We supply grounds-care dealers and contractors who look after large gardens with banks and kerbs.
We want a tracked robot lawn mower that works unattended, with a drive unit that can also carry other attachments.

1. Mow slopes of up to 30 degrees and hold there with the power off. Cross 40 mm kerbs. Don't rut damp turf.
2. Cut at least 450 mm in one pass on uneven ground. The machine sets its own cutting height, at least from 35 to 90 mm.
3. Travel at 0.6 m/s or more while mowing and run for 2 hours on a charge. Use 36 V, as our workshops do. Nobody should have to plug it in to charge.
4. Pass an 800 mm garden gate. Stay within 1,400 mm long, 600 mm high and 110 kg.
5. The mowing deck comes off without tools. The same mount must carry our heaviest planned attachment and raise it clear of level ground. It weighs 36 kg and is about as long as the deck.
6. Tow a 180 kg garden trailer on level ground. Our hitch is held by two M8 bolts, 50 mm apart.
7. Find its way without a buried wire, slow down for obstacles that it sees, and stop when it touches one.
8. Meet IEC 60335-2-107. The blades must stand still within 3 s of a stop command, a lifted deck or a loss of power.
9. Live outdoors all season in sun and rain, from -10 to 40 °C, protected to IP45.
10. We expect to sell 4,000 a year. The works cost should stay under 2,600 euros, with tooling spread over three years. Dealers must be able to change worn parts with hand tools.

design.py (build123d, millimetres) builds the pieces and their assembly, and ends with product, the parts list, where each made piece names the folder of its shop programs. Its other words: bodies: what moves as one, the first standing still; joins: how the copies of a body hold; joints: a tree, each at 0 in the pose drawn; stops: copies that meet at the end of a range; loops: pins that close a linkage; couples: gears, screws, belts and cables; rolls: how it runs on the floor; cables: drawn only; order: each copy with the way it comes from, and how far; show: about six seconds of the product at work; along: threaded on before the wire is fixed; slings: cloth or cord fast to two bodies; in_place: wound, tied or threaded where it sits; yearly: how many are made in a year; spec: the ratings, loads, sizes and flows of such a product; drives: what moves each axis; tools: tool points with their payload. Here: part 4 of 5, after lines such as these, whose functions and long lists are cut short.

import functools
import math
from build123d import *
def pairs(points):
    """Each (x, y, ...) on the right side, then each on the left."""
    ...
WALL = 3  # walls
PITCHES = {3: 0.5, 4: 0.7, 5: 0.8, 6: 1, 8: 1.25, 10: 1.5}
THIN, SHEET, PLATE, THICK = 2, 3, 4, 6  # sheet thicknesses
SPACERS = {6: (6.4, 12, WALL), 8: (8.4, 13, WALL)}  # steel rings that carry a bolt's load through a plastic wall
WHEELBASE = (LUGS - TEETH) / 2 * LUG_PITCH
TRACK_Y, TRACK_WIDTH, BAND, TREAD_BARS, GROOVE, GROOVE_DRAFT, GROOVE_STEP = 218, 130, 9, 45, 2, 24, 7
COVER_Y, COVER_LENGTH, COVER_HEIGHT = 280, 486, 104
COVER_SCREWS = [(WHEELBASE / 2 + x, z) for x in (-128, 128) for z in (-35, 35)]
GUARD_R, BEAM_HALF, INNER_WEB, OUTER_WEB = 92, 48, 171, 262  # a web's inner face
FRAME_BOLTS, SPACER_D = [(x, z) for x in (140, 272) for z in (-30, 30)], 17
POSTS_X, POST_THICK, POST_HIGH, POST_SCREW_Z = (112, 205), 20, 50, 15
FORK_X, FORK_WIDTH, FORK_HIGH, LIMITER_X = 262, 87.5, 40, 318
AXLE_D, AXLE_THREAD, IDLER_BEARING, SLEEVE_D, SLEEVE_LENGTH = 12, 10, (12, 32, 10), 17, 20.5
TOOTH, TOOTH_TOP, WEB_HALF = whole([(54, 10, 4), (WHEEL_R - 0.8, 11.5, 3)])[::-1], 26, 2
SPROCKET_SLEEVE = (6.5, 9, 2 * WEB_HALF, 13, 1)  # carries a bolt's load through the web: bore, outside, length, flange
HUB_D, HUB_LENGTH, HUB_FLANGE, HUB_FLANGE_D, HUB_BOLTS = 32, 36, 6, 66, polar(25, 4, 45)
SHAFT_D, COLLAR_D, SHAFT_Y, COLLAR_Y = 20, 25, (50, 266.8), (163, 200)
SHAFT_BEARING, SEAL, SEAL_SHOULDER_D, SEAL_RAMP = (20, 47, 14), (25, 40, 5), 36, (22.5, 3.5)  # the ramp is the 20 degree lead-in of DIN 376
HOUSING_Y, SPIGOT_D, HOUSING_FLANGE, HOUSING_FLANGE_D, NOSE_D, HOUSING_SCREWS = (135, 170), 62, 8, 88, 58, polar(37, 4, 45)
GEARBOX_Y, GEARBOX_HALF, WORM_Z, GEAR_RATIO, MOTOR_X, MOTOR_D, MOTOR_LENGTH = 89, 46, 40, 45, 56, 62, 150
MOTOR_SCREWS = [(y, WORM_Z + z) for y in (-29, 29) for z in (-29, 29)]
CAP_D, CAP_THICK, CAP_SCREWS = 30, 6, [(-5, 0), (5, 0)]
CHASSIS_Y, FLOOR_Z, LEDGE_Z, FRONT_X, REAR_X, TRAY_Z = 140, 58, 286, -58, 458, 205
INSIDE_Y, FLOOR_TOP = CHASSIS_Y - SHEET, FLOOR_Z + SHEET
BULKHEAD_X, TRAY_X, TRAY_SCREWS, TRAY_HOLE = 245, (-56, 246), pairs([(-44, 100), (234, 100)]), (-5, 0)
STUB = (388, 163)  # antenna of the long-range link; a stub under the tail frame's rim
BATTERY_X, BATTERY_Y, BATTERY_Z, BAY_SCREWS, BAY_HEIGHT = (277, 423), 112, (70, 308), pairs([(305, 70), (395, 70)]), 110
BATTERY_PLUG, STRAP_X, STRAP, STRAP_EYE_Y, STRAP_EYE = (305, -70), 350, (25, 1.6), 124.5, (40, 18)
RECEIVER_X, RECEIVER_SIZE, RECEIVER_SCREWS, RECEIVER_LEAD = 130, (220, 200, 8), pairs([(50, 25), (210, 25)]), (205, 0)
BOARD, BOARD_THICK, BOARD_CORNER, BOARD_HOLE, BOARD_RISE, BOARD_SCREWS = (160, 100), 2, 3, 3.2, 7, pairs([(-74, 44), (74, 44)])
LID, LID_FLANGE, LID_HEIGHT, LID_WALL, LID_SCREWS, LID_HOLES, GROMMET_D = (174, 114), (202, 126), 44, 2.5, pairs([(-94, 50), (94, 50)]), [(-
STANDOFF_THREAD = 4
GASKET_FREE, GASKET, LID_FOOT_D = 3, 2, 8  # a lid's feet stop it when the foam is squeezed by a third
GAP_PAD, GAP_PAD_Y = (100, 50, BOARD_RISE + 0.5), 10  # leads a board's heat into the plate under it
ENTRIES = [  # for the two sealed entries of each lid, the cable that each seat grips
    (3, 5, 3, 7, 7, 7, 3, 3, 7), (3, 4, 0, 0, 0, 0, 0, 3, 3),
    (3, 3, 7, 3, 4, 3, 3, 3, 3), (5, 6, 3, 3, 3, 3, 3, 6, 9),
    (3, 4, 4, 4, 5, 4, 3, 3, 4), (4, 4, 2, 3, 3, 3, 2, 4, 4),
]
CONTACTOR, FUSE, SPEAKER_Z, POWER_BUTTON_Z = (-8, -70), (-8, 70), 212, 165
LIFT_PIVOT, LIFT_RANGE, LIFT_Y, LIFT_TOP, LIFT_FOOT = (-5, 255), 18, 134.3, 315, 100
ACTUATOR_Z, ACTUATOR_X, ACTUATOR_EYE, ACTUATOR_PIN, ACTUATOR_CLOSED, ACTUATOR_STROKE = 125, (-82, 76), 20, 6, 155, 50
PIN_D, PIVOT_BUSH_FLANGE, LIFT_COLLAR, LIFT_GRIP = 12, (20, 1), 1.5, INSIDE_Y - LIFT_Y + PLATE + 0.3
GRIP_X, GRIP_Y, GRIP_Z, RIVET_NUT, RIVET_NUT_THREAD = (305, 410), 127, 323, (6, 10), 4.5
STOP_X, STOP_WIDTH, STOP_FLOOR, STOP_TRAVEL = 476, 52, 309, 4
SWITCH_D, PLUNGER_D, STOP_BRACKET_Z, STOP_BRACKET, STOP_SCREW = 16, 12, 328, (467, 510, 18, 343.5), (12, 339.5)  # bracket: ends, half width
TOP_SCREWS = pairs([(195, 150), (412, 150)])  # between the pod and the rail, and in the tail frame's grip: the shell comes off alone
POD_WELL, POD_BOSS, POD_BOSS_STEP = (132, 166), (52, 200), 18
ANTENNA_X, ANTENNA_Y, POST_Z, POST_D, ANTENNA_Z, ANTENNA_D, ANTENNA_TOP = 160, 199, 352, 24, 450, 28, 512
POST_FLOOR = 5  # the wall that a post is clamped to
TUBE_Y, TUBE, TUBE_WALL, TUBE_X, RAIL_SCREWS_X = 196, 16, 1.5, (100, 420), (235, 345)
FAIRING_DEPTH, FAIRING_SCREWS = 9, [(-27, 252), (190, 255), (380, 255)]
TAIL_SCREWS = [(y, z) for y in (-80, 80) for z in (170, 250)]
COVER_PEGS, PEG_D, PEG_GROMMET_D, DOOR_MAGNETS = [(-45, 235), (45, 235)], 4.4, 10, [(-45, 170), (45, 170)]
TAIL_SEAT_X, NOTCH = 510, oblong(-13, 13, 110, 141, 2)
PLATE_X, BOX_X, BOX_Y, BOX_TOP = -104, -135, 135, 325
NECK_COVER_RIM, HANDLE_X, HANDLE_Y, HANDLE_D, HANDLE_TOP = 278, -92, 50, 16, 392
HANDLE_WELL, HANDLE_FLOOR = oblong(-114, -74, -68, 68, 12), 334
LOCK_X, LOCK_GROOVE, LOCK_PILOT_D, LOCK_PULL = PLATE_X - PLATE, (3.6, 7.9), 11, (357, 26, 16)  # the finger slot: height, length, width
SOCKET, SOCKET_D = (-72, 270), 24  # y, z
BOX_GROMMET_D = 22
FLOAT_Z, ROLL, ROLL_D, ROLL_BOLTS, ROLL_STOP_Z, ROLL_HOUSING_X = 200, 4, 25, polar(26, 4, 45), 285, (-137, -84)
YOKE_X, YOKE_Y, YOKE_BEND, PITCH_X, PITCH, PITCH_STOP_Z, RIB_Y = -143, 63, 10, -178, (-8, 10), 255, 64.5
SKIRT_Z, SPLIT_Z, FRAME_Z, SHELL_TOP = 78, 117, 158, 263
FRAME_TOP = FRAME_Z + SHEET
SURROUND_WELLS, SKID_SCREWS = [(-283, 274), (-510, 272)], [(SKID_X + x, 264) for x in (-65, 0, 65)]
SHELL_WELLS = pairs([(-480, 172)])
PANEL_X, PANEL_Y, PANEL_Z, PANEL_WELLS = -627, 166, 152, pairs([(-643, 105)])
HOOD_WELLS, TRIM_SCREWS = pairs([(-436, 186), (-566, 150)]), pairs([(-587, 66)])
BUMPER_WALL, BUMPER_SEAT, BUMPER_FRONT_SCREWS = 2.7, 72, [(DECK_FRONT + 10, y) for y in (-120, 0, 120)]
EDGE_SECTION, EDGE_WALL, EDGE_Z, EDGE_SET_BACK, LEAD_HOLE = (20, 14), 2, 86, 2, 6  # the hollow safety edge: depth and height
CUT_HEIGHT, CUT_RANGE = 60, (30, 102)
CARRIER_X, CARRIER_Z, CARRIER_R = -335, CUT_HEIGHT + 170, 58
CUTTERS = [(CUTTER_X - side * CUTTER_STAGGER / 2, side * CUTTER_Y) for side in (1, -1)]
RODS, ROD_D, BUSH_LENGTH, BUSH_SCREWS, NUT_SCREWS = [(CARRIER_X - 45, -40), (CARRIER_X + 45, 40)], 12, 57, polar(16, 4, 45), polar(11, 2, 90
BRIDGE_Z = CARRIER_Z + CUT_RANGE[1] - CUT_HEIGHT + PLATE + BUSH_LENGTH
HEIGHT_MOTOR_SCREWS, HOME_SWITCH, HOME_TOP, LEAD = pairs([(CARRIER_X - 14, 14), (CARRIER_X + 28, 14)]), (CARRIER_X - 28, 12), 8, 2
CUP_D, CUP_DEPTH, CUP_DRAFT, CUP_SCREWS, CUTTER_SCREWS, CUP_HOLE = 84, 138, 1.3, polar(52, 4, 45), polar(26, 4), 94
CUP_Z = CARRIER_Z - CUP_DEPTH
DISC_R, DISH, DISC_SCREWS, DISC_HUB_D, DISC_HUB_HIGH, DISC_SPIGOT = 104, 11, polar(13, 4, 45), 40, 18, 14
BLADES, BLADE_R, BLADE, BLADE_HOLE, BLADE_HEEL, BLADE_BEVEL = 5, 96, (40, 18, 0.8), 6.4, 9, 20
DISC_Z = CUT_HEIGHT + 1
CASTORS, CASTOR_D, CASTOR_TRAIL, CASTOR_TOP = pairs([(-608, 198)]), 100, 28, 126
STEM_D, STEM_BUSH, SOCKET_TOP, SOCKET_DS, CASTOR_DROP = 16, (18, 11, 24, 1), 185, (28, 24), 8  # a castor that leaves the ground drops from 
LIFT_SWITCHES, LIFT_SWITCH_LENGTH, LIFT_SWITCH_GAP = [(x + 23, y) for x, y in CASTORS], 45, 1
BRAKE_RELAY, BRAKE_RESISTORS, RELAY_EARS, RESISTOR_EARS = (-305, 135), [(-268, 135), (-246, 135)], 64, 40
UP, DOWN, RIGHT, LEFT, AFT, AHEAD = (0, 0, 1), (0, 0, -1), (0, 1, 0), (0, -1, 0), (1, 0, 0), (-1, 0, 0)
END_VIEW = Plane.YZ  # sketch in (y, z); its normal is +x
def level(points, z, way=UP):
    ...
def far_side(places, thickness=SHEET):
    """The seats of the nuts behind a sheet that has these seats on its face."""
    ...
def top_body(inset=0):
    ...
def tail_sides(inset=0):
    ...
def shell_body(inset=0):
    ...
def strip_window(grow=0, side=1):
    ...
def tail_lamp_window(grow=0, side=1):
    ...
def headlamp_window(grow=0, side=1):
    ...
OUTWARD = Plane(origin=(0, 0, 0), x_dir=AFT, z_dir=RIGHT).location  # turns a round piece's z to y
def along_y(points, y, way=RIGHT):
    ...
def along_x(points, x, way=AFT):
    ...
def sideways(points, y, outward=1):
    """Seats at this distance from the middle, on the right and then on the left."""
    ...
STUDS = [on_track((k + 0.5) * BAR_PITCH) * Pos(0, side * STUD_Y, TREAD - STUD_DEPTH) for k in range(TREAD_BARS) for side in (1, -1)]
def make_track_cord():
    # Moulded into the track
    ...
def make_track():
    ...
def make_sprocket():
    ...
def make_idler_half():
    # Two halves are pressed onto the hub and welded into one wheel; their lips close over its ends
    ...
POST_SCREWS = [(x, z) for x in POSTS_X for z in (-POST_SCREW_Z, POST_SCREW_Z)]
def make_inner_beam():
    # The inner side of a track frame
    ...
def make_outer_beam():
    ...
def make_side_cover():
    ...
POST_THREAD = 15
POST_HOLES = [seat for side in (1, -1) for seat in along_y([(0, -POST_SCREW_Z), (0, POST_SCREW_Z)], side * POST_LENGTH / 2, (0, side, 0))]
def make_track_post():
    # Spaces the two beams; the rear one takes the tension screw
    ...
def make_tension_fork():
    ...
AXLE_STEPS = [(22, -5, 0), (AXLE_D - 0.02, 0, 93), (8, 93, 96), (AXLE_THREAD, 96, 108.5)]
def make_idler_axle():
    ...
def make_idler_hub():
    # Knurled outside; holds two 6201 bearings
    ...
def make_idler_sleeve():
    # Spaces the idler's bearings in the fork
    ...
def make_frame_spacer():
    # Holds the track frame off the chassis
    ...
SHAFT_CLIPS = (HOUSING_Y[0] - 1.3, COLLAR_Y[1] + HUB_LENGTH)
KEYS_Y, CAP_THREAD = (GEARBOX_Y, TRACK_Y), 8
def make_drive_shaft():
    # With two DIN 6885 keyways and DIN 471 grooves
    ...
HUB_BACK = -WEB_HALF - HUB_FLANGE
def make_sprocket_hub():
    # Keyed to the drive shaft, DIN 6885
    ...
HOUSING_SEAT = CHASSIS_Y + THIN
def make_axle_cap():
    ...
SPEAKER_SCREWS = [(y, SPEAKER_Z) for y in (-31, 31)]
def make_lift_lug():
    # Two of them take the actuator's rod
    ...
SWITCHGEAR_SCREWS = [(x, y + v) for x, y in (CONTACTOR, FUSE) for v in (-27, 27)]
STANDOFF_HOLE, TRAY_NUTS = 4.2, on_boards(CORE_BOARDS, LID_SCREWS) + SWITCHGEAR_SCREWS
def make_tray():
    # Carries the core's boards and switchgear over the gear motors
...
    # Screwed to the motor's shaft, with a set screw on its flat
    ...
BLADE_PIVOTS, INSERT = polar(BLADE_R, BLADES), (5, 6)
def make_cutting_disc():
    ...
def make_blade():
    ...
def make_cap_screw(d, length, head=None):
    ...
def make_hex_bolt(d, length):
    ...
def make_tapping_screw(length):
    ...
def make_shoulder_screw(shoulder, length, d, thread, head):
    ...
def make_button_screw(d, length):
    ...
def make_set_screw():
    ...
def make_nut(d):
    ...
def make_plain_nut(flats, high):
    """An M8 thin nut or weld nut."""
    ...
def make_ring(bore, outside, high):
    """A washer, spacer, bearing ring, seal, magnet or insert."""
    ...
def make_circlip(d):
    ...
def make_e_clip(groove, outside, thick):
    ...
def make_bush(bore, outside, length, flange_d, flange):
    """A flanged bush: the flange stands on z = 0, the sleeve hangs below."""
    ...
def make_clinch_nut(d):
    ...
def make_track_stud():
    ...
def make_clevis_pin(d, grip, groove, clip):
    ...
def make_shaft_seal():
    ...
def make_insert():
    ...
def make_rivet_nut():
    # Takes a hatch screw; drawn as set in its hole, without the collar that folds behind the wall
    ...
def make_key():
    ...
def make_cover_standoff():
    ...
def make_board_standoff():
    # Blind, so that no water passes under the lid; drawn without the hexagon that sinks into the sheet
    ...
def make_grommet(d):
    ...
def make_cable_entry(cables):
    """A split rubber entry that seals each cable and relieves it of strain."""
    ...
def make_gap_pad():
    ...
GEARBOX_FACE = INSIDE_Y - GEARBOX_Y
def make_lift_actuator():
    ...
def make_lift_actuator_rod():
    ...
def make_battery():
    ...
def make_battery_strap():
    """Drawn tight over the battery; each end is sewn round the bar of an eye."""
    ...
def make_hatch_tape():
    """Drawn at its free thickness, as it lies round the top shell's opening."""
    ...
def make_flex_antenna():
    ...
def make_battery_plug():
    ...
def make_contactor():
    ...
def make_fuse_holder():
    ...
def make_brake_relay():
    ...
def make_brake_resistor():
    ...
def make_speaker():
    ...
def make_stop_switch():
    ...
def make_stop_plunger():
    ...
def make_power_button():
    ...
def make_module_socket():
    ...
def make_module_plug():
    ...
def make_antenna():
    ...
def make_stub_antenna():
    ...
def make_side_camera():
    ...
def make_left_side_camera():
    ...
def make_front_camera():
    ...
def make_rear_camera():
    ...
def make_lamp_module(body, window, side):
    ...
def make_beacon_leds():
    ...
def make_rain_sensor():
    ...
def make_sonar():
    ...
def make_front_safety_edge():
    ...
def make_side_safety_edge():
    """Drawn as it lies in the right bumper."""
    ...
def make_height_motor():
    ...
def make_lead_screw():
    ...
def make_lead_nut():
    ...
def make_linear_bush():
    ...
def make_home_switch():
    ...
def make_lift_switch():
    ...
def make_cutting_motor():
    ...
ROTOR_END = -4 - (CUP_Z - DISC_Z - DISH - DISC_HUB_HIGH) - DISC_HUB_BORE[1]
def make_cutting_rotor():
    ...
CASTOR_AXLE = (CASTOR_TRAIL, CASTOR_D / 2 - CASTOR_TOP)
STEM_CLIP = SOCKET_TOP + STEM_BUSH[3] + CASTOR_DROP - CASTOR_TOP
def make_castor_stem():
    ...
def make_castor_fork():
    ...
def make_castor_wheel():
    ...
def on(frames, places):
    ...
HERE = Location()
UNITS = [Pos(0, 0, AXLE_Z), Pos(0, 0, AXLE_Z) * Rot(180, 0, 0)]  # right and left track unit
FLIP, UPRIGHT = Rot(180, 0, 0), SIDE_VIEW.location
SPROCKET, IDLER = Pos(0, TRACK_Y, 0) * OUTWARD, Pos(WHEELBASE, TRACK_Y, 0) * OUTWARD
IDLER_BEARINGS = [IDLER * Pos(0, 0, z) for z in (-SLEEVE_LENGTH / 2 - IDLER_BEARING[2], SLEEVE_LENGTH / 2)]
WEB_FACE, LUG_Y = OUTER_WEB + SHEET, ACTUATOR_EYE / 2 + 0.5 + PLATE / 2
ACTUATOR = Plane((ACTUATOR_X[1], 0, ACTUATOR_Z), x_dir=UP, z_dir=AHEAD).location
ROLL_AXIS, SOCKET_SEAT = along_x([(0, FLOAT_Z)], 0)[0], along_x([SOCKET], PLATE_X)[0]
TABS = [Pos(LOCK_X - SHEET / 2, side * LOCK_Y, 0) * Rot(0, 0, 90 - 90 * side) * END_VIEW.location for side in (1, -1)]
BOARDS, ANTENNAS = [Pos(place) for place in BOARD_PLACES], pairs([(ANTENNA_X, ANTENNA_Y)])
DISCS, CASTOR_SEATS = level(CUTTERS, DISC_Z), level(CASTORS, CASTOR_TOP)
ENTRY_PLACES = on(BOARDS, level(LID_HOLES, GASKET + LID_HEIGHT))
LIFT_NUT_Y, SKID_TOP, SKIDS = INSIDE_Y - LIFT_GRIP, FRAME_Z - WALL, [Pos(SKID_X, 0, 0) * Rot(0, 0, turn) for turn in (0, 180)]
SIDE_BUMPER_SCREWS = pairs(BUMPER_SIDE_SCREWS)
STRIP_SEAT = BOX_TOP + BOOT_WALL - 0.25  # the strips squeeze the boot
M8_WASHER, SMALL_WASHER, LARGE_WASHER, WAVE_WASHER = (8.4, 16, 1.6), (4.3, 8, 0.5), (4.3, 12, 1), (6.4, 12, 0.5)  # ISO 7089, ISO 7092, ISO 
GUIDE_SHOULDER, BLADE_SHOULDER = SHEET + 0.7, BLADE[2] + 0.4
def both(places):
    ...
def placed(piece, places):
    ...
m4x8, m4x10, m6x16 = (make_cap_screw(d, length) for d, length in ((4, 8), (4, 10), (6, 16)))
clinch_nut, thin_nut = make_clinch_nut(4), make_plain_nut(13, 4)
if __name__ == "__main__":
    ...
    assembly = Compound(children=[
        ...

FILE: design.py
        *placed(make_shaft_seal(), both(along_y([(0, 0)], HOUSING_Y[1] - SEAL[2]))),  # Shaft seal
        *placed(make_drive_shaft(), both([OUTWARD])),  # Drive shaft
        *placed(make_key(), both([Pos(0, y, 0) * OUTWARD for y in KEYS_Y])),  # Key
        *placed(make_circlip(SHAFT_D), both([Pos(0, y, 0) * OUTWARD for y in (SHAFT_CLIPS[0] + 0.1, SHAFT_CLIPS[1])])),  # Shaft circlip
        *placed(make_cap_screw(6, 25), both(along_y(HOUSING_SCREWS, HOUSING_SEAT + HOUSING_FLANGE))),  # Housing screw
        *placed(make_frame_spacer(), both(along_y(FRAME_BOLTS, CHASSIS_Y + THIN))),  # Frame spacer
        *placed(make_inner_beam(), UNITS),  # Inner beam
        *placed(make_cap_screw(8, 45), both(along_y(FRAME_BOLTS, INNER_WEB + SHEET))),  # Frame bolt with thread lock
        *placed(make_plain_nut(14, 6.5), both(along_y(FRAME_BOLTS, INSIDE_Y, LEFT))),  # Frame nut
        *placed(make_track_post(), both([Pos(x, TRACK_Y, 0) for x in POSTS_X])),  # Track post
        *placed(m6x16, both(along_y(POST_SCREWS, INNER_WEB, LEFT))),  # Inner post screw with thread lock
        *placed(make_sprocket_hub(), both([SPROCKET * Rot(0, 0, -90)])),  # Sprocket hub
        *placed(make_sprocket(), both([SPROCKET])),  # Sprocket
        *placed(make_bush(*SPROCKET_SLEEVE), both(on([SPROCKET], level(HUB_BOLTS, WEB_HALF)))),  # Sprocket sleeve
        *placed(make_cap_screw(6, 20), both(on([SPROCKET], level(HUB_BOLTS, WEB_HALF + SPROCKET_SLEEVE[-1])))),  # Sprocket bolt
        *placed(make_nut(6), both(on([SPROCKET], level(HUB_BOLTS, HUB_BACK, DOWN)))),  # Sprocket nut
        *placed(make_tension_fork(), both([Pos(0, TRACK_Y, 0)])),  # Tension fork
        *placed(make_clinch_nut(5), both(far_side(along_y([(LIMITER_X, 0)], TRACK_Y + FORK_WIDTH / 2)))),  # Fork nut
        *placed(make_hex_bolt(8, 70), both(along_x([(TRACK_Y, 0)], FORK_X + SHEET))),  # Tension screw
        *placed(make_nut(8), both(along_x([(TRACK_Y, 0)], FORK_X - 0.1, AHEAD))),  # Tension collar nut
        *placed(make_idler_half(), both([IDLER, IDLER * FLIP])),  # Idler half
        *placed(make_idler_hub(), both([IDLER])),  # Idler hub
        *placed(make_ring(18.4, *IDLER_BEARING[1:]), both(IDLER_BEARINGS)),  # Idler bearing 2RS outer ring
        *placed(make_ring(AXLE_D, 18.4, IDLER_BEARING[2]), both(IDLER_BEARINGS)),  # Idler bearing 2RS inner ring
        *placed(make_idler_sleeve(), both([IDLER * Pos(0, 0, k * (SLEEVE_LENGTH + IDLER_BEARING[2]) - SLEEVE_LENGTH / 2) for k in (-1, 0, 1)])),  # Idler sleeve
        *placed(make_idler_axle(), both(along_y([(WHEELBASE, 0)], INNER_WEB))),  # Idler axle
        *placed(make_outer_beam(), UNITS),  # Outer beam
        *placed(clinch_nut, both(far_side(along_y(COVER_SCREWS, WEB_FACE)))),  # Outer beam nut
        *placed(m6x16, both(along_y(POST_SCREWS, WEB_FACE))),  # Outer post screw with thread lock
        *placed(make_bush(SHAFT_D + 0.05, SHAFT_D + 3, 5.5, 30, 1.5), both(along_y([(0, 0)], WEB_FACE))),  # Outer bush
        *placed(make_axle_cap(), both(along_y([(0, 0)], SHAFT_Y[1]))),  # Axle cap
        *placed(make_cap_screw(4, 12), both(along_y(CAP_SCREWS, SHAFT_Y[1] + CAP_THICK))),  # Axle cap screw with thread lock
        *placed(make_ring(10.5, 40, 2.5), both(along_y([(WHEELBASE, 0)], WEB_FACE))),  # Axle washer
        *placed(make_nut(AXLE_THREAD), both(along_y([(WHEELBASE, 0)], WEB_FACE + 2.5))),  # Axle nut
        *placed(make_cap_screw(5, 10), both(along_y([(LIMITER_X, 0)], WEB_FACE))),  # Limiter screw
        *placed(make_track(), both([Pos(0, TRACK_Y, 0)])),  # Track
        *placed(make_track_cord(), both([Pos(0, TRACK_Y, 0)])),  # Track cord
        *placed(make_track_stud(), both(on([Pos(0, TRACK_Y, 0)], STUDS))),  # Track stud
        *placed(make_cover_standoff(), both(along_y(COVER_SCREWS, WEB_FACE))),  # Cover standoff
        *placed(make_side_cover(), UNITS),  # Side cover
        *placed(m4x8, both(along_y(COVER_SCREWS, COVER_Y + THIN))),  # Side cover screw
        ACTUATOR * make_lift_actuator(),  # Lift actuator-1
        ACTUATOR * Pos(0, 0, ACTUATOR_X[1] - ACTUATOR_X[0] - ACTUATOR_CLOSED) * make_lift_actuator_rod(),  # Lift actuator rod-1
        *placed(make_clevis_pin(ACTUATOR_PIN, 2 * LUG_Y + PLATE, 4, 0.7), along_y([(x, ACTUATOR_Z) for x in ACTUATOR_X], LUG_Y + PLATE / 2)),  # Actuator pin
        *placed(make_e_clip(4, 9, 0.7), [seat * Rot(0, 0, 90) for seat in along_y([(x, ACTUATOR_Z) for x in ACTUATOR_X], -LUG_Y - PLATE / 2, LEFT)]),  # Actuator pin clip
        HERE * make_lift_frame(),  # Lift frame-1
        *placed(make_lift_lug(), [Pos(ACTUATOR_X[0], y, ACTUATOR_Z) * UPRIGHT * Rot(0, 0, -90) for y in (LUG_Y, -LUG_Y)]),  # Lift lug
        *placed(make_bush(PIN_D + 0.05, PIN_D + 2, PLATE, *PIVOT_BUSH_FLANGE), sideways([LIFT_PIVOT], LIFT_Y) + sideways([(PITCH_X, FLOAT_Z)], RIB_Y, -1)),  # Pivot bush
        *placed(make_lift_sleeve(), sideways([LIFT_PIVOT], INSIDE_Y, -1)),  # Lift sleeve
        *placed(make_button_screw(8, 25), sideways([LIFT_PIVOT], CHASSIS_Y)),  # Lift bolt
        *placed(make_ring(*M8_WASHER), sideways([LIFT_PIVOT], LIFT_NUT_Y, -1)),  # Lift washer
        *placed(make_nut(8), sideways([LIFT_PIVOT], LIFT_NUT_Y - M8_WASHER[2], -1)),  # Lift nut
        *placed(make_circlip(PIN_D), sideways([(PITCH_X, FLOAT_Z), (PITCH_X, PITCH_STOP_Z)], FLOAT_CLIP)),  # Pivot circlip
        *placed(make_locating_pin(), along_x(LOCK_PINS, PLATE_X, AHEAD)),  # Locating pin
        *placed(make_nut(10), along_x(LOCK_PINS, PLATE_X + PLATE)),  # Locating pin nut
        HERE * make_tray(),  # Tray-1
        *placed(clinch_nut, level(TRAY_NUTS, TRAY_Z, DOWN)),  # Tray nut
        *placed(m4x8, level(TRAY_SCREWS, TRAY_Z + SHEET)),  # Tray screw
        Pos(*TRAY_HOLE, TRAY_Z + SHEET) * make_grommet(GROMMET_D),  # Tray grommet-1
        *placed(make_board_standoff(), on(BOARDS, level(BOARD_SCREWS, -SHEET))),  # Board standoff
        *placed(make_gap_pad(), on(BOARDS, [Pos(0, GAP_PAD_Y, 0)])),  # Gap pad
        *placed(make_drive_board(), on(BOARDS[:2], [Pos(0, 0, BOARD_RISE)])),  # Drive board
        BOARDS[2] * Pos(0, 0, BOARD_RISE) * make_main_board(),  # Main board-1
        *placed(make_cap_screw(3, 5), on(BOARDS, level(BOARD_SCREWS, BOARD_RISE + BOARD_THICK))),  # Board screw
        *placed(make_lid_gasket(), BOARDS),  # Lid gasket
        *placed(make_board_lid(), on(BOARDS, [Pos(0, 0, GASKET)])),  # Board lid
        ENTRY_PLACES[0] * make_cable_entry(ENTRIES[0]),  # Cable entry A-1
        ENTRY_PLACES[1] * make_cable_entry(ENTRIES[1]),  # Cable entry B-1
        ENTRY_PLACES[2] * make_cable_entry(ENTRIES[2]),  # Cable entry C-1
        ENTRY_PLACES[3] * make_cable_entry(ENTRIES[3]),  # Cable entry D-1
        ENTRY_PLACES[4] * make_cable_entry(ENTRIES[4]),  # Cable entry E-1
        ENTRY_PLACES[5] * make_cable_entry(ENTRIES[5]),  # Cable entry F-1
        *placed(m4x10, on(BOARDS, level(LID_SCREWS, GASKET + WALL))),  # Lid screw
        Pos(*CONTACTOR, TRAY_Z + SHEET) * make_contactor(),  # Contactor-1
        Pos(*FUSE, TRAY_Z + SHEET) * make_fuse_holder(),  # Fuse holder-1
        *placed(m4x8, level(SWITCHGEAR_SCREWS, TRAY_Z + 2 * SHEET)),  # Switchgear screw
        along_x([(0, SPEAKER_Z)], REAR_X)[0] * Rot(0, 0, 90) * make_speaker(),  # Speaker-1
        *placed(m4x8, along_x(SPEAKER_SCREWS, REAR_X + SHEET)),  # Speaker screw
        HERE * make_battery_bay(),  # Battery bay-1
        *placed(m4x8, level(BAY_SCREWS, FLOOR_TOP + WALL)),  # Battery bay screw
        HERE * make_battery(),  # Battery-1
        HERE * make_battery_strap(),  # Battery strap-1
        Pos(*BATTERY_PLUG, BATTERY_Z[1]) * make_battery_plug(),  # Battery plug-1
        HERE * make_top_shell(),  # Top shell-1
        *placed(m4x8, level(TOP_SCREWS, LEDGE_Z + WALL)),  # Top shell screw
        HERE * make_light_strip(),  # Right light strip-1
        HERE * make_left_light_strip(),  # Left light strip-1
        HERE * make_lamp_module(top_body, strip_window, 1),  # Right strip LEDs-1
        HERE * make_lamp_module(top_body, strip_window, -1),  # Left strip LEDs-1
        HERE * make_beacon(),  # Beacon lens-1
        HERE * make_beacon_leds(),  # Beacon LEDs-1
        HERE * make_flex_antenna(),  # Flex antenna-1
        HERE * make_hatch_tape(),  # Hatch tape-1
        Pos(STOP_X, 0, STOP_FLOOR) * make_stop_switch(),  # Stop switch-1
        Pos(STOP_X, 0, STOP_FLOOR) * make_stop_plunger(),  # Stop plunger-1
        Pos(STOP_X, 0, STOP_FLOOR - WALL) * FLIP * make_nut(SWITCH_D),  # Stop switch nut-1
        HERE * make_stop_bracket(),  # Stop bracket-1
        Pos(STOP_X, 0, STOP_BRACKET_Z + THIN) * m4x8,  # Stop bracket screw-1
        HERE * make_stop_cap(),  # Stop cap-1
        *placed(make_button_screw(3, 6), STOP_CAP_SCREWS),  # Stop cap screw
        HERE * make_hatch(),  # Hatch-1
        *placed(make_rivet_nut(), sideways([HATCH_SCREW], GRIP_Y)),  # Rivet nut
        *placed(make_cap_screw(4, 16), sideways([HATCH_SCREW], HATCH_SCREW_Y)),  # Hatch screw
        HERE * make_fairing(),  # Right fairing-1
        HERE * make_left_fairing(),  # Left fairing-1
        *placed(m4x8, sideways(FAIRING_SCREWS, CHASSIS_Y + WALL)),  # Fairing screw
        HERE * make_rail(),  # Right rail-1
        HERE * make_left_rail(),  # Left rail-1
        *placed(make_tapping_screw(32), level(pairs([(x, TUBE_Y) for x in RAIL_SCREWS_X]), LEDGE_Z - SHEET - TUBE, DOWN)),  # Rail screw
        HERE * make_pod(),  # Right pod-1
        HERE * make_left_pod(),  # Left pod-1
        HERE * make_pod_window(),  # Right pod window-1
        HERE * make_left_pod_window(),  # Left pod window-1
        HERE * make_side_camera(),  # Right camera-1
        HERE * make_left_side_camera(),  # Left camera-1
        *placed(m4x8, level(pairs([POD_WELL]), LEDGE_Z + WALL)),  # Pod screw
        *placed(make_tapping_screw(32), level(pairs([POD_BOSS]), LEDGE_Z - SHEET, DOWN)),  # Pod boss screw
        *placed(make_antenna_post(), level(ANTENNAS, POST_Z)),  # Antenna post
        *placed(make_nut(14), level(ANTENNAS, POST_Z - POST_FLOOR, DOWN)),  # Antenna post nut
        *placed(make_antenna(), level(ANTENNAS, ANTENNA_Z)),  # Antenna
        Pos(*STUB, LEDGE_Z) * make_stub_antenna(),  # Stub antenna-1
        Pos(*STUB, LEDGE_Z - SHEET) * FLIP * thin_nut,  # Stub antenna nut-1
        HERE * make_tail_frame(),  # Tail frame-1
        *placed(m4x8, along_x(TAIL_SCREWS, REAR_X + WALL)),  # Tail screw

        HERE * make_tail_lamp(),  # Right tail lens-1
        HERE * make_left_tail_lamp(),  # Left tail lens-1
        HERE * make_lamp_module(tail_sides, tail_lamp_window, 1),  # Right tail LEDs-1
        HERE * make_lamp_module(tail_sides, tail_lamp_window, -1),  # Left tail LEDs-1
        HERE * make_rear_window(),  # Rear window-1
        HERE * make_rear_camera(),  # Rear camera-1
        along_x([(0, POWER_BUTTON_Z)], TAIL_SEAT_X)[0] * make_power_button(),  # Power button-1
        along_x([(0, POWER_BUTTON_Z)], TAIL_SEAT_X - WALL, AHEAD)[0] * make_nut(12),  # Power button nut-1
        HERE * make_tail_cover(),  # Tail cover-1
        *placed(make_grommet(PEG_GROMMET_D), along_x(COVER_PEGS, TAIL_SEAT_X)),  # Peg grommet
        HERE * make_tail_door(),  # Tail door-1
        *placed(make_ring(0, *MAGNET), along_x(DOOR_MAGNETS, TAIL_SEAT_X) + along_x(DOOR_MAGNETS, TAIL_SEAT_X + MAGNET[1])),  # Door magnet
        HERE * make_coupling_plate(),  # Coupling plate-1
        HERE * make_coupling_box(),  # Coupling box-1
        *placed(clinch_nut, far_side(level(BOOT_CORE_SCREWS, BOX_TOP))),  # Coupling box nut
        along_x([SOCKET], BOX_X + SHEET)[0] * make_grommet(BOX_GROMMET_D),  # Box grommet-1
        *placed(make_cap_screw(6, 40), along_x(ROLL_SCREWS, BOX_X, AHEAD)),  # Roll housing bolt
        *placed(make_nut(6), [seat * Rot(0, 0, 15 + 90 * k) for k, seat in enumerate(along_x(ROLL_SCREWS, PLATE_X))]),  # Roll housing nut
        *placed(make_locking_tab(), TABS),  # Locking tab
        *placed(make_shoulder_screw(6, GUIDE_SHOULDER, 4, 5, (12, 3)), along_x(LOCK_GUIDES, LOCK_X - GUIDE_SHOULDER, AHEAD)),  # Tab guide screw
        *placed(make_ring(*WAVE_WASHER), along_x(LOCK_GUIDES[1::2], LOCK_X - SHEET, AHEAD)),  # Tab wave washer
        SOCKET_SEAT * make_module_socket(),  # Module socket-1
        SOCKET_SEAT * Pos(0, 0, -PLATE) * FLIP * make_nut(20),  # Module socket nut-1
        SOCKET_SEAT * make_module_plug(),  # Module plug-1
        HERE * make_coupling_cover(),  # Coupling cover-1
        Pos(HANDLE_X, 0, HANDLE_FLOOR) * make_module_handle(),  # Module handle-1
        *placed(make_ring(*SPACERS[8]), level(HANDLE_FEET, HANDLE_FLOOR - WALL)),  # Handle spacer
        *placed(make_cap_screw(8, 20), level(HANDLE_FEET, HANDLE_FLOOR - WALL - PLATE, DOWN)),  # Handle screw
        ROLL_AXIS * make_roll_housing(),  # Roll housing-1
        *placed(make_bush(ROLL_D + 0.05, ROLL_D + 3, 19.5, 35, 1.5), along_x([(0, FLOAT_Z)], ROLL_HOUSING_X[0], AHEAD) + along_x([(0, FLOAT_Z)], ROLL_HOUSING_X[1])),  # Roll bush
        ROLL_AXIS * make_roll_shaft(),  # Roll shaft-1
        ROLL_AXIS * Pos(0, 0, ROLL_CLIP) * make_circlip(ROLL_D),  # Roll circlip-1
        ROLL_AXIS * Pos(0, 0, YOKE_X - THICK) * FLIP * make_nut(20),  # Roll nut with thread lock-1
        along_x([(0, ROLL_STOP_Z)], 0)[0] * make_roll_stop(),  # Roll stop-1
        HERE * make_float_yoke(),  # Float yoke-1
        *placed(make_float_pin(), along_y([(PITCH_X, FLOAT_Z), (PITCH_X, PITCH_STOP_Z)], 0)),  # Float pin
        HERE * make_neck_boot(),  # Neck boot-1
        *placed(make_boot_strip(), level([BOOT_CORE_SCREWS[1], BOOT_DECK_SCREWS[1]], STRIP_SEAT)),  # Boot strip
        *placed(m4x10, level(BOOT_CORE_SCREWS + BOOT_DECK_SCREWS, STRIP_SEAT + THIN)),  # Boot screw
        HERE * make_deck_frame(),  # Deck frame-1
        *placed(make_deck_rib(), [Pos(0, side * (RIB_Y + PLATE / 2), 0) * UPRIGHT for side in (1, -1)]),  # Deck rib
        HERE * make_neck_plate(),  # Neck plate-1
        *placed(clinch_nut, level(FRAME_NUTS, FRAME_Z, DOWN)),  # Deck frame nut
        *placed(clinch_nut, far_side(level(BOOT_DECK_SCREWS, BOX_TOP))),  # Neck plate nut
        HERE * make_pan(),  # Pan-1
        *placed(make_castor_socket(), level(CASTORS, 0)),  # Castor socket
        Pos(CASTORS[0][0], 0, FRAME_Z) * END_VIEW.location * make_castor_beam(),  # Castor beam-1
        *placed(make_bush(STEM_D + 0.08, *STEM_BUSH), level(CASTORS, SOCKET_FOOT, DOWN) + level(CASTORS, SOCKET_TOP)),  # Castor bush
        *placed(make_castor_stem(), CASTOR_SEATS),  # Castor stem
        *placed(make_castor_fork(), CASTOR_SEATS),  # Castor fork
        *placed(make_castor_wheel(), on(CASTOR_SEATS, along_y([CASTOR_AXLE], 0))),  # Castor wheel
        *placed(make_circlip(STEM_D), on(CASTOR_SEATS, [Pos(0, 0, STEM_CLIP)])),  # Castor circlip
        *placed(make_lift_switch(), level(LIFT_SWITCHES, CASTOR_TOP + LIFT_SWITCH_GAP)),  # Lift switch
        *placed(thin_nut, level(LIFT_SWITCHES, FRAME_TOP)),  # Lift switch nut
        Pos(*BRAKE_RELAY, FRAME_TOP) * make_brake_relay(),  # Blade brake relay-1
        *placed(make_brake_resistor(), level(BRAKE_RESISTORS, FRAME_TOP)),  # Blade brake resistor
        *placed(m4x8, level(BRAKE_SCREWS, FRAME_TOP + SHEET)),  # Blade brake screw
        Pos(CARRIER_X, 0, FRAME_TOP) * make_height_motor(),  # Height motor-1
        Pos(CARRIER_X, 0, FRAME_TOP) * make_lead_screw(),  # Lead screw-1
        *placed(m4x8, level(HEIGHT_MOTOR_SCREWS, FRAME_Z, DOWN)),  # Height motor screw
        *placed(make_guide_rod(), level(RODS, FRAME_TOP)),  # Guide rod
        *placed(m6x16, level(RODS, FRAME_Z, DOWN) + level(RODS, BRIDGE_Z + SHEET)),  # Guide rod screw with thread lock
        *placed(make_stop_sleeve(), level(RODS, FRAME_TOP)),  # Stop sleeve
        *placed(make_cup_wiper(), level(CUTTERS, FRAME_TOP)),  # Cup wiper
        HERE * make_bridge(),  # Bridge-1
        Pos(*HOME_SWITCH, BRIDGE_Z) * make_home_switch(),  # Home switch-1
        *placed(thin_nut, level([HOME_SWITCH], BRIDGE_Z + SHEET) + level([HOME_SWITCH], BRIDGE_Z, DOWN)),  # Home switch nut
        HERE * make_carrier(),  # Carrier-1
        *placed(make_linear_bush(), level(RODS, CARRIER_Z + PLATE)),  # Linear bush
        *placed(m4x10, level(around(RODS, BUSH_SCREWS), CARRIER_Z + PLATE + 6)),  # Linear bush screw
        Pos(CARRIER_X, 0, CARRIER_Z + PLATE) * make_lead_nut(),  # Lead nut-1
        *placed(m4x10, level(around([(CARRIER_X, 0)], NUT_SCREWS), CARRIER_Z + PLATE + 5)),  # Lead nut screw
        *placed(make_motor_cup(), level(CUTTERS, CUP_Z)),  # Motor cup
        *placed(m4x8, level(around(CUTTERS, CUP_SCREWS), CARRIER_Z - 4, DOWN)),  # Cup screw
        *placed(make_cutting_motor(), level(CUTTERS, CUP_Z + 4)),  # Cutting motor
        *placed(make_cutting_rotor(), level(CUTTERS, CUP_Z + 4)),  # Cutting motor rotor
        *placed(m4x10, level(around(CUTTERS, CUTTER_SCREWS), CUP_Z, DOWN)),  # Cutting motor screw
        *placed(make_disc_hub(), level(CUTTERS, DISC_Z + DISH)),  # Disc hub
        *placed(make_set_screw(), on(DISCS, along_x([(0, DISH + SET_SCREW_Z)], 4.5 + 12))),  # Hub set screw with thread lock
        *placed(make_cap_screw(5, 16), level(CUTTERS, DISC_Z + DISH - WALL, DOWN)),  # Hub screw with thread lock
        *placed(make_cutting_disc(), DISCS),  # Cutting disc
        *placed(m4x10, on(DISCS, level(DISC_SCREWS, DISH - WALL, DOWN))),  # Disc screw with thread lock
        *placed(make_insert(), on(DISCS, level(BLADE_PIVOTS, 0, DOWN))),  # Blade insert
        *placed(make_blade(), on(DISCS, [Rot(0, 0, 360 * k / BLADES) * Pos(BLADE_R, 0, CUT_HEIGHT - DISC_Z) for k in range(BLADES)])),  # Blade
        *placed(make_shoulder_screw(6, BLADE_SHOULDER, 4, 5, (11, 2.4)), on(DISCS, level(BLADE_PIVOTS, -BLADE_SHOULDER, DOWN))),  # Blade screw
        HERE * make_main_shell(),  # Main shell-1
        *placed(m4x8, level(SHELL_WELLS, FRAME_TOP + WALL)),  # Main shell screw
        *placed(make_skid(), SKIDS),  # Skid
        HERE * make_rear_guard(),  # Rear guard-1
        *placed(make_ring(*SPACERS[6]), level(pairs(SKID_SCREWS), SKID_TOP)),  # Skid spacer
        *placed(m6x16, level(pairs(SKID_SCREWS), FRAME_TOP)),  # Skid screw
        *placed(make_clinch_nut(6), far_side(level(pairs(SKID_SCREWS), SKID_TOP))),  # Skid nut
        HERE * make_surround(),  # Right surround-1
        HERE * make_left_surround(),  # Left surround-1
        *placed(make_ring(*SMALL_WASHER), level(pairs(SURROUND_WELLS), FRAME_TOP + 2 * WALL)),  # Surround washer
        *placed(make_cap_screw(4, 12), level(pairs(SURROUND_WELLS), FRAME_TOP + 2 * WALL + SMALL_WASHER[2])),  # Surround screw
        HERE * make_front_panel(),  # Front panel-1
        *placed(m4x8, level(PANEL_WELLS, FRAME_TOP + WALL)),  # Front panel screw
        HERE * make_front_window(),  # Front window-1
        HERE * make_front_camera(),  # Front camera-1
        HERE * make_rain_sensor(),  # Rain sensor-1
        HERE * make_headlamp(),  # Right headlamp lens-1
        HERE * make_left_headlamp(),  # Left headlamp lens-1
        HERE * make_lamp_module(shell_body, headlamp_window, 1),  # Right headlamp LEDs-1
        HERE * make_lamp_module(shell_body, headlamp_window, -1),  # Left headlamp LEDs-1
        HERE * make_hood(),  # Hood-1
        HERE * make_front_trim(),  # Front trim-1
        *placed(make_tapping_screw(13), level(HOOD_WELLS, SHELL_TOP + WALL)),  # Hood screw
        *placed(make_tapping_screw(13), level(TRIM_SCREWS, SHELL_TOP - WALL, DOWN)),  # Trim screw
        *placed(make_sonar(), SONARS + CORNER_SONARS),  # Ultrasonic sensor
        *placed(make_sensor_bezel(), CORNER_SONARS),  # Sensor bezel
        PORT * make_service_flap(),  # Service flap-1
        HERE * make_front_bumper(),  # Front bumper-1
        HERE * make_side_bumper(),  # Right bumper-1
        HERE * make_left_side_bumper(),  # Left bumper-1
        Pos(0, 0, EDGE_Z) * make_front_safety_edge(),  # Front safety edge-1
        *placed(make_side_safety_edge(), on([Pos(0, 0, EDGE_Z)], [HERE, FLIP])),  # Side safety edge
        HERE * make_front_comb(),  # Front comb-1
        *placed(make_ring(*LARGE_WASHER), level(SIDE_BUMPER_SCREWS, BUMPER_SEAT, DOWN)),  # Bumper washer
        *placed(make_tapping_screw(19), level(BUMPER_FRONT_SCREWS, BUMPER_SEAT - SHEET, DOWN) + level(SIDE_BUMPER_SCREWS, BUMPER_SEAT - LARGE_WASHER[2], DOWN)),  # Bumper screw
    ])

# ---------------------------------------------------------------- product

BLACK, GREY, YELLOW, FRAME_PAINT, ZINC = "#1b1c1e plastic", "#34373c plastic", "#f2dd1a plastic", "#17181a paint", "zinc steel"
STEEL, S355, C45, ALUMINIUM, NYLON, FREE_CUTTING = "mild steel S235", "structural steel S355", "steel C45", "aluminium 6061-T6", "PA6-GF30", "free-cutting steel 11SMnPb30"
SIDES = ("right", "left")


def made(folder, material, finish, *threads, **words):
    return {"folder": folder, "material": material, "finish": finish, **({"threads": sum(threads, [])} if threads else {}), **words}


def unit(name, material, finish, grams, *threads, **words):
    return {"bought": name, "material": material, "finish": finish, "grams": grams, **({"threads": sum(threads, [])} if threads else {}), **words}


def standard(size, *names):
    stainless = {"finish": "stainless steel"} if size.startswith(("ISO", "TAPPING")) else {}
    return {name: {"bought": size, **stainless} for name in names}


def female(d, places, deep, pitch=None):
    """Threads that run from each seat down its z axis."""
    return [{"male": False, "d": d, "pitch": pitch or PITCHES[d], "from": list(at.position), "to": list((at * Pos(0, 0, -deep)).position)} for at in places]


def male(d, start, end, pitch=None):
    return [{"male": True, "d": d, "pitch": pitch or PITCHES[d], "from": [0, 0, start], "to": [0, 0, end]}]


GEARBOX = "worm gearbox, size 40, 45:1, hollow shaft 20 mm, sealed, 90 N m"
TRACK_MOTOR = "brushless motor 36 V 400 W, 3000 rpm, IP65, with Hall sensors, encoder and spring-applied brake 1.3 N m"
LIFT_ACTUATOR = "linear actuator 36 V 1500 N, 50 mm stroke, self-locking, IP66, with end switches and potentiometer"
HEIGHT_DRIVE = "worm gear motor 36 V 15 W, 120 rpm, with encoder and lead screw Tr10x2 with nut"
CUTTING_MOTOR = "brushless motor 36 V 150 W, 3000 rpm, sealed, with Hall sensors"
CASTOR = "sealed outdoor swivel castor with grooved stem 16 x 72, 100 mm rubber wheel, 80 kg"
STOP_SWITCH = "latching push-pull stop switch 16 mm, two break contacts, IP67"

PIECES = {
    "Floor pan": made("floor_pan", S355, FRAME_PAINT),
    "Right chassis side": made("chassis_side", S355, FRAME_PAINT),
    "Left chassis side": made("left_chassis_side", S355, FRAME_PAINT),
    "Bulkhead": made("bulkhead", S355, FRAME_PAINT),
    "Tow guard": made("tow_guard", S355, FRAME_PAINT),
    "Hitch plate": made("hitch_plate", S355, FRAME_PAINT),
    "Carrying tube": made("handle_tube", STEEL, FRAME_PAINT),
    "Floor lug": made("floor_lug", S355, FRAME_PAINT),
    "Strap eye": made("strap_eye", S355, FRAME_PAINT),
    "Guard plate": made("guard_plate", STEEL, FRAME_PAINT),
    "Bearing housing": made("bearing_housing", ALUMINIUM, "aluminium"),
    "Drive shaft": made("drive_shaft", C45, "blackened steel", female(4, level(CAP_SCREWS, SHAFT_Y[1]), CAP_THREAD)),
    "Frame spacer": made("frame_spacer", FREE_CUTTING, ZINC),
    "Inner beam": made("inner_beam", STEEL, FRAME_PAINT),
    "Track post": made("track_post", ALUMINIUM, "aluminium", female(6, POST_HOLES, POST_THREAD), female(8, along_x([(0, 0)], POST_THICK / 2), POST_THICK)),
    "Sprocket hub": made("sprocket_hub", C45, "blackened steel"),
    "Sprocket": made("sprocket", NYLON, BLACK),
    "Tension fork": made("tension_fork", S355, ZINC),
    "Idler half": made("idler_half", NYLON, BLACK),
    "Idler hub": made("idler_hub", ALUMINIUM, "aluminium"),
    "Idler sleeve": made("idler_sleeve", FREE_CUTTING, ZINC),
    "Idler axle": made("idler_axle", C45, ZINC, male(AXLE_THREAD, *AXLE_STEPS[-1][1:])),
    "Outer beam": made("outer_beam", STEEL, FRAME_PAINT),
    "Axle cap": made("axle_cap", FREE_CUTTING, ZINC),
    "Track": made("track", "rubber NR", "black rubber"),
    "Side cover": made("side_cover", STEEL, FRAME_PAINT),
    "Lift frame": made("lift_frame", S355, FRAME_PAINT),
    "Lift lug": made("lift_lug", S355, FRAME_PAINT),
    "Lift sleeve": made("lift_sleeve", "stainless steel 303", "stainless steel"),
    "Locating pin": made("locating_pin", FREE_CUTTING, ZINC, male(10, *LOCK_THREAD)),
    "Tray": made("tray", "aluminium 5052-H32", "aluminium"),
    "Drive board": made("drive_board", "FR4", "green"),
    "Main board": made("main_board", "FR4", "green"),
    "Lid gasket": made("lid_gasket", "foam", "black rubber"),
    "Board lid": made("board_lid", "PC-ABS V0", GREY),
    "Battery bay": made("battery_bay", "PC-ABS V0", BLACK),
    "Top shell": made("top_shell", "ASA", GREY),
    "Hatch": made("hatch", "ASA", GREY),
    "Right light strip": made("light_strip", "PC", "#e9edf0 plastic"),
    "Left light strip": made("left_light_strip", "PC", "#e9edf0 plastic"),
    "Beacon lens": made("beacon", "PC", "#f26a12 plastic"),
    "Stop cap": made("stop_cap", "ASA", "#e8242c plastic"),
    "Stop bracket": made("stop_bracket", STEEL, ZINC, female(3, STOP_BRACKET_TAPS, THIN)),
    "Right fairing": made("fairing", "ASA", BLACK),
    "Left fairing": made("left_fairing", "ASA", BLACK),
    "Right rail": made("rail", "ASA", YELLOW),
    "Left rail": made("left_rail", "ASA", YELLOW),
    "Right pod": made("pod", "ASA", YELLOW),
    "Left pod": made("left_pod", "ASA", YELLOW),
    "Right pod window": made("pod_window", "PC", "#0e0f11 plastic"),
    "Left pod window": made("left_pod_window", "PC", "#0e0f11 plastic"),
    "Antenna post": made("antenna_post", ALUMINIUM, FRAME_PAINT, male(14, *POST_STEPS[0][1:], 1.5), male(14, *POST_STEPS[-1][1:], 1.5)),
    "Tail frame": made("tail_frame", "ASA", YELLOW),
    "Right tail lens": made("tail_lamp", "PC", "#f5707a plastic"),
    "Left tail lens": made("left_tail_lamp", "PC", "#f5707a plastic"),
    "Rear window": made("rear_window", "PC", "#0e0f11 plastic"),
    "Tail cover": made("tail_cover", "ASA", BLACK),
    "Tail door": made("tail_door", "ASA", BLACK),
    "Coupling plate": made("coupling_plate", S355, FRAME_PAINT, female(4, along_x(LOCK_GUIDES, PLATE_X), PLATE)),
    "Coupling box": made("coupling_box", S355, FRAME_PAINT),
    "Locking tab": made("locking_tab", STEEL, FRAME_PAINT),
    "Coupling cover": made("coupling_cover", "ASA", BLACK),
    "Module handle": made("module_handle", "aluminium 6061-T4", FRAME_PAINT, female(8, level([(0, -HANDLE_Y), (0, HANDLE_Y)], 0, DOWN), HANDLE_THREAD)),
    "Roll housing": made("roll_housing", ALUMINIUM, "aluminium"),
    "Roll shaft": made("roll_shaft", C45, "blackened steel", male(20, *ROLL_SHAFT_STEPS[0][1:], 1.5)),
    "Roll stop": made("roll_stop", STEEL, FRAME_PAINT),
    "Float yoke": made("float_yoke", S355, FRAME_PAINT),
    "Float pin": made("float_pin", "stainless steel 303", "stainless steel"),
    "Neck boot": made("neck_boot", "rubber EPDM", "black rubber"),
    "Boot strip": made("boot_strip", STEEL, ZINC),
    "Deck frame": made("deck_frame", S355, FRAME_PAINT, female(8, level(LIFT_SWITCHES, FRAME_TOP), SHEET, 1)),
    "Deck rib": made("deck_rib", S355, FRAME_PAINT),
    "Neck plate": made("neck_plate", STEEL, FRAME_PAINT),
    "Castor socket": made("castor_socket", S355, FRAME_PAINT),
    "Castor beam": made("castor_beam", S355, FRAME_PAINT),
    "Pan": made("pan", "PP", BLACK),
    "Guide rod": made("guide_rod", "hardened shaft steel", "steel", female(6, level([(0, 0)], 0, DOWN) + level([(0, 0)], ROD_LENGTH), ROD_THREAD)),
    "Stop sleeve": made("stop_sleeve", "acetal (POM)", BLACK),
    "Cup wiper": made("cup_wiper", "rubber NBR", "black rubber"),
    "Bridge": made("bridge", STEEL, ZINC),
    "Carrier": made("carrier", S355, ZINC, female(4, level(CARRIER_THREADS, CARRIER_Z + PLATE), PLATE)),
    "Motor cup": made("motor_cup", "aluminium A380", "aluminium"),
    "Disc hub": made("disc_hub", ALUMINIUM, "aluminium", female(4, level(DISC_SCREWS, 0, DOWN), DISC_THREAD), female(5, along_x([(0, SET_SCREW_Z)], DISC_HUB_D / 2), 16)),
    "Cutting disc": made("cutting_disc", NYLON, BLACK),
    "Blade": made("blade", "stainless steel 420", "stainless steel"),
    "Main shell": made("main_shell", "ASA", BLACK),
    "Sensor bezel": made("sensor_bezel", "ASA", BLACK),
    "Service flap": made("service_flap", "rubber EPDM", "black rubber"),
    "Skid": made("skid", S355, FRAME_PAINT),
    "Rear guard": made("rear_guard", S355, FRAME_PAINT),
    "Front comb": made("front_comb", "aluminium 5052-H32", FRAME_PAINT),
    "Right surround": made("surround", "ASA", YELLOW),
    "Left surround": made("left_surround", "ASA", YELLOW),
    "Front panel": made("front_panel", "ASA", BLACK),
    "Front window": made("front_window", "PC", "#0e0f11 plastic"),
    "Right headlamp lens": made("headlamp", "PC", "#e9edf0 plastic"),
    "Left headlamp lens": made("left_headlamp", "PC", "#e9edf0 plastic"),
    "Hood": made("hood", "ASA", GREY),
    "Front trim": made("front_trim", "ASA", YELLOW),
    "Front bumper": made("front_bumper", "rubber EPDM", "black rubber"),
    "Right bumper": made("side_bumper", "rubber EPDM", "black rubber"),
    "Left bumper": made("left_side_bumper", "rubber EPDM", "black rubber"),

    "Track gearbox": unit(GEARBOX, "aluminium", "aluminium", 1350, female(6, sideways(HOUSING_SCREWS, GEARBOX_FACE), 14), female(5, along_x(MOTOR_SCREWS, MOTOR_X), 8)),
    "Gearbox wheel": unit(GEARBOX, "bronze", "bronze", 620),
    "Gearbox worm": unit(GEARBOX, "steel", "steel", 180),
    "Track motor": unit(TRACK_MOTOR, "steel", FRAME_PAINT, 1620),
    "Track motor rotor": unit(TRACK_MOTOR, "steel", "steel", 570),
    "Lift actuator": unit(LIFT_ACTUATOR, "aluminium", "aluminium", 670),
    "Lift actuator rod": unit(LIFT_ACTUATOR, "stainless steel", "stainless steel", 217),
    "Height motor": unit(HEIGHT_DRIVE, "zinc", ZINC, 290, female(4, level([(x - CARRIER_X, y) for x, y in HEIGHT_MOTOR_SCREWS], 0, DOWN), 7)),
    "Lead screw": unit(HEIGHT_DRIVE, "steel", "steel", 120),
    "Lead nut": unit(HEIGHT_DRIVE, "bronze", "bronze", 30),
    "Cutting motor": unit(CUTTING_MOTOR, "aluminium", FRAME_PAINT, 760, female(4, level(CUTTER_SCREWS, 0, DOWN), 9)),
    "Cutting motor rotor": unit(CUTTING_MOTOR, "steel", "steel", 340, female(5, level([(0, 0)], ROTOR_END, DOWN), 12)),
    "Castor stem": unit(CASTOR, "steel", ZINC, 190),
    "Castor fork": unit(CASTOR, "steel", ZINC, 290),
    "Castor wheel": unit(CASTOR, "rubber", "black rubber", 200),
    "Stop switch": unit(STOP_SWITCH, "PA6", BLACK, 18, male(SWITCH_D, -16, 0, 1)),
    "Stop plunger": unit(STOP_SWITCH, "PA6", BLACK, 4, female(4, level([(0, 0)], STOP_BRACKET_Z - STOP_FLOOR), 8)),
    "Battery": unit("lithium-ion battery 36 V 38.4 Ah in a steel shell, IP67, with protection circuit, gauge and thermistor", "steel", FRAME_PAINT, 10000),
    "Battery plug": unit("latching battery plug, keyed, 2 poles 80 A and 4 signal pins, IP67", "PA6", BLACK, 60),
    "Battery strap": unit("lashing strap 25 mm with cam buckle, 250 daN", "fabric", "black fabric", 60),
    "Hatch tape": unit("self-adhesive closed-cell EPDM foam tape 5 x 3", "foam", "black rubber", 2),
    "Track cord": unit("endless rubberised aramid cord ply 116 x 1.2, 1357 round, 400 N/mm", "fabric", "black fabric", 230),
    "Charging receiver": unit("wireless charging receiver 42 V 600 W, potted, with enable input and current signal", "PA6", BLACK, 900, female(4, level(RECEIVER_SCREWS, FLOOR_Z), 6.5)),
    "Contactor": unit("sealed DC contactor 48 V 100 A, coil 12 V", "PA6", BLACK, 160),
    "Fuse holder": unit("sealed fuse holder 58 V with fuses of 70, 40, 20 and 5 A and a negative busbar", "PA6", BLACK, 95),
    "Blade brake relay": unit("sealed flange-mount relay with leads, coil 36 V, two break contacts 20 A", "PA6", BLACK, 85),
    "Blade brake resistor": unit("wire-wound resistor in an aluminium housing, 1 ohm 25 W, with leads", "aluminium", "aluminium", 16),
    "Speaker": unit("waterproof speaker 50 mm, 8 ohm 3 W", "ABS", BLACK, 40),
    "Power button": unit("sealed push button 12 mm, 24 V 2 A", "stainless steel", "stainless steel", 14, male(12, -14, 0, 1)),
    "Module socket": unit("circular panel socket, keyed, 2 poles 40 A and 8 signal pins, IP67", "PA6", BLACK, 25, male(SOCKET_D - 4, -20, -PLATE, 1.5)),
    "Module plug": unit("circular push-lock plug, keyed, 2 poles 40 A and 8 signal pins, IP67", "PA6", BLACK, 35),
    "Antenna": unit("helical multi-band RTK antenna 28 x 62, 3.3 V", "ASA", BLACK, 28, female(14, level([(0, 0)], 0, DOWN), 11, 1.5)),
    "Stub antenna": unit("stub antenna 868 / 915 MHz with M8 stud", "TPU", BLACK, 22, male(8, -8, 0)),
    "Flex antenna": unit("self-adhesive flexible combination antenna 96 x 22 for 4G and Wi-Fi, two leads", "PET", BLACK, 4),
    "Right camera": unit("side camera module 2 MP with lamp, 5 V, right-hand", "ABS", "#d8dde2 plastic", 25),
    "Left camera": unit("side camera module 2 MP with lamp, 5 V, left-hand", "ABS", "#d8dde2 plastic", 25),
    "Front camera": unit("stereo camera module 2 MP 120 degrees, 5 V", "ABS", GREY, 30),
    "Rear camera": unit("slim stereo camera module 2 MP, 5 V", "ABS", GREY, 10),
    **{f"{side.capitalize()} {lamp} LEDs": unit(f"LED module 12 V {rating}, {side}-hand", "FR4", "white plastic", 8) for side in SIDES for lamp, rating in (("strip", "1 W white"), ("tail", "1 W red"), ("headlamp", "2 W white"))},
    "Beacon LEDs": unit("LED module 12 V 1 W amber", "FR4", "white plastic", 3),
    "Rain sensor": unit("rain sensor with two electrodes, 3.3 V", "ABS", GREY, 3),
    "Ultrasonic sensor": unit("sealed ultrasonic sensor 40 kHz, 5 V, one-wire bus", "aluminium", FRAME_PAINT, 7),
    "Front safety edge": unit("hollow safety edge 14 x 20 x 345, trips in 3 mm with 12 mm of overtravel, with end resistor", "rubber EPDM", "black rubber", 45),
    "Side safety edge": unit("hollow safety edge 14 x 20 x 750, trips in 3 mm with 12 mm of overtravel, with end resistor", "rubber EPDM", "black rubber", 100),
    "Home switch": unit("inductive proximity switch M8x1, 12 V", "brass", "nickel", 20, male(8, -20, HOME_TOP, 1)),
    "Lift switch": unit("inductive proximity switch M8x1 x 45, 2 mm, 12 V, IP67", "brass", "nickel", 15, male(8, 0, LIFT_SWITCH_LENGTH, 1)),
    "Shaft seal": unit("shaft seal DIN 3760 25 x 40 x 5", "rubber NBR", "black rubber", 8),
    "Key": unit("parallel key DIN 6885 A 6 x 6 x 28", "steel", "steel", 7),
    "Shaft circlip": unit("shaft circlip DIN 471 20 x 1.2, groove 19 x 1.3", "spring steel", "blackened spring steel", 1.3),
    "Pivot circlip": unit("shaft circlip DIN 471 12 x 1, groove 11.5 x 1.1", "spring steel", "blackened spring steel", 0.5),
    "Castor circlip": unit("shaft circlip DIN 471 16 x 1, groove 15.2 x 1.1", "spring steel", "blackened spring steel", 0.7),
    "Roll circlip": unit("shaft circlip DIN 471 25 x 1.2, groove 23.9 x 1.3", "spring steel", "blackened spring steel", 1.8),
    "Outer bush": unit("flanged polymer bush 20 x 23 x 7", "PA6", GREY, 2),
    "Pivot bush": unit("flanged polymer bush 12 x 14 x 5", "PA6", GREY, 1),
    "Castor bush": unit("flanged polymer bush 16 x 18 x 12", "acetal (POM)", GREY, 1),
    "Roll bush": unit("flanged polymer bush 25 x 28 x 21", "PA6", GREY, 4),
    "Linear bush": unit("flanged linear ball bush LMF12LUU", "steel", "steel", 125),
    "Track stud": unit("tyre stud 6.5 x 5.7 with flanged foot, carbide in aluminium", "aluminium", "aluminium", 0.5),

    "Axle washer": unit("mudguard washer 10.5 x 40 x 2.5", "steel", ZINC, 23),
    "Cover standoff": unit("hexagon standoff M4 x 15, male and female", "steel", ZINC, 5, male(4, -8, 0), female(4, level([(0, 0)], COVER_Y - WEB_FACE), 9)),
    "Board standoff": unit("blind self-clinching standoff M3, 10 long", "steel", ZINC, 0.9, female(3, level([(0, 0)], SHEET + BOARD_RISE), STANDOFF_THREAD)),
    "Rivet nut": unit("blind rivet nut M4, flat head, knurled", "aluminium", "aluminium", 0.6, female(4, level([(0, 0)], RIVET_NUT_THREAD - RIVET_NUT[1]), RIVET_NUT_THREAD)),
    "Actuator pin": unit("grooved clevis pin 6 x 32", "steel", ZINC, 8),
    "Frame nut": unit("hexagon weld nut DIN 929 M8", STEEL, FRAME_PAINT, 5, female(8, level([(0, 0)], 6.5), 6.5)),
    "Sprocket sleeve": unit("flanged compression limiter 6.5 x 9 x 4", "steel", ZINC, 1.7),
    "Handle spacer": unit("steel spacer 8.4 x 13 x 3", "steel", ZINC, 1.8),
    "Skid spacer": unit("steel spacer 6.4 x 12 x 3", "steel", ZINC, 1.9),
    "Surround washer": unit("small washer ISO 7092 M4", "stainless steel", "stainless steel", 0.15),
    "Bumper washer": unit("large washer ISO 7093 M4", "stainless steel", "stainless steel", 0.8),
    **{name: unit("rubber grommet for a 30 mm hole in 3 mm sheet", "rubber EPDM", "black rubber", 3) for name in ("Tray grommet", "Rear wall grommet")},
    "Box grommet": unit("rubber grommet for a 22 mm hole in 3 mm sheet", "rubber EPDM", "black rubber", 2),
    "Peg grommet": unit("rubber grommet for a 10 mm hole in 3 mm sheet", "rubber EPDM", "black rubber", 0.5),
    **{f"Cable entry {letter}": unit(f"split cable entry IP66 for a 40 mm hole, for cables of {', '.join(str(d) for d in sorted(cables) if d)} mm", "rubber EPDM", "black rubber", 9) for letter, cables in zip("ABCDEF", ENTRIES)},
    "Cable tie": unit("nylon cable tie 4.8 wide, 220 N, closed through two holes", "PA6", BLACK, 0.6),
    "Gap pad": unit("soft thermal gap pad 3 W/mK, 100 x 50 x 7.5, self-adhesive", "silicone", "grey rubber", 100),
    "Tab guide screw": unit("shoulder screw 6 x 3.7, M4, with locking patch", "stainless steel", "stainless steel", 4, male(4, -GUIDE_SHOULDER - 5, -GUIDE_SHOULDER)),
    "Blade screw": unit("mower blade shoulder screw 6 x 1.2, M4, with locking patch", "stainless steel", "stainless steel", 2, male(4, -BLADE_SHOULDER - 5, -BLADE_SHOULDER)),
    **standard("BEARING 6204", "Shaft bearing 2RS outer ring", "Shaft bearing 2RS inner ring"),
    **standard("BEARING 6201", "Idler bearing 2RS outer ring", "Idler bearing 2RS inner ring"),
    **standard("ISO4762 M3x5", "Board screw"),
    **standard("ISO4762 M4x8", "Receiver screw", "Side cover screw", "Tray screw", "Switchgear screw", "Speaker screw", "Battery bay screw", "Top shell screw", "Fairing screw", "Pod screw", "Tail screw",
               "Height motor screw", "Cup screw", "Main shell screw", "Front panel screw", "Blade brake screw", "Stop bracket screw"),
    **standard("ISO4762 M4x10", "Lid screw", "Boot screw", "Linear bush screw", "Lead nut screw", "Cutting motor screw", "Disc screw with thread lock"),
    **standard("ISO4762 M4x12", "Axle cap screw with thread lock", "Surround screw"),
    **standard("ISO4762 M4x16", "Hatch screw"),
    **standard("ISO4762 M5x10", "Limiter screw"),
    **standard("ISO4762 M5x12", "Track motor screw"),
    **standard("ISO4762 M5x16", "Hub screw with thread lock"),
    **standard("ISO4762 M6x16", "Inner post screw with thread lock", "Outer post screw with thread lock", "Skid screw", "Guide rod screw with thread lock"),
    **standard("ISO4762 M6x20", "Sprocket bolt"),
    **standard("ISO4762 M6x25", "Housing screw"),
    **standard("ISO4762 M6x40", "Roll housing bolt"),
    **standard("ISO4762 M8x20", "Handle screw"),
    **standard("ISO4762 M8x45", "Frame bolt with thread lock"),
    **standard("ISO7380 M3x6", "Stop cap screw"),
    **standard("ISO7380 M8x25", "Lift bolt"),
    **standard("ISO4017 M8x70", "Tension screw"),
    **standard("ISO4026 M5x12", "Hub set screw with thread lock"),
    **standard("ISO7089 M8", "Lift washer"),
    **standard("DIN137 M6", "Tab wave washer"),
    **standard("CLINCH M4", "Floor pan nut", "Chassis side nut", "Bulkhead nut", "Outer beam nut", "Tray nut", "Coupling box nut", "Deck frame nut", "Neck plate nut"),
    **standard("CLINCH M5", "Fork nut"),
    **standard("CLINCH M6", "Skid nut"),
    **standard("ISO7040 M6", "Sprocket nut", "Roll housing nut"),
    **standard("ISO7040 M8", "Tension collar nut", "Lift nut"),
    **standard("ISO7040 M10", "Axle nut", "Locating pin nut"),
    **standard("ISO4035 M8", "Stub antenna nut"),
    **standard("ISO4035 M8x1", "Home switch nut", "Lift switch nut"),
    **standard("ISO4035 M12x1", "Power button nut"),
    **standard("ISO4035 M14x1.5", "Antenna post nut"),
    **standard("ISO4035 M16x1", "Stop switch nut"),
    **standard("ISO4035 M20x1.5", "Roll nut with thread lock", "Module socket nut"),
    **standard("TAPPING 4.2x13", "Hood screw", "Trim screw"),
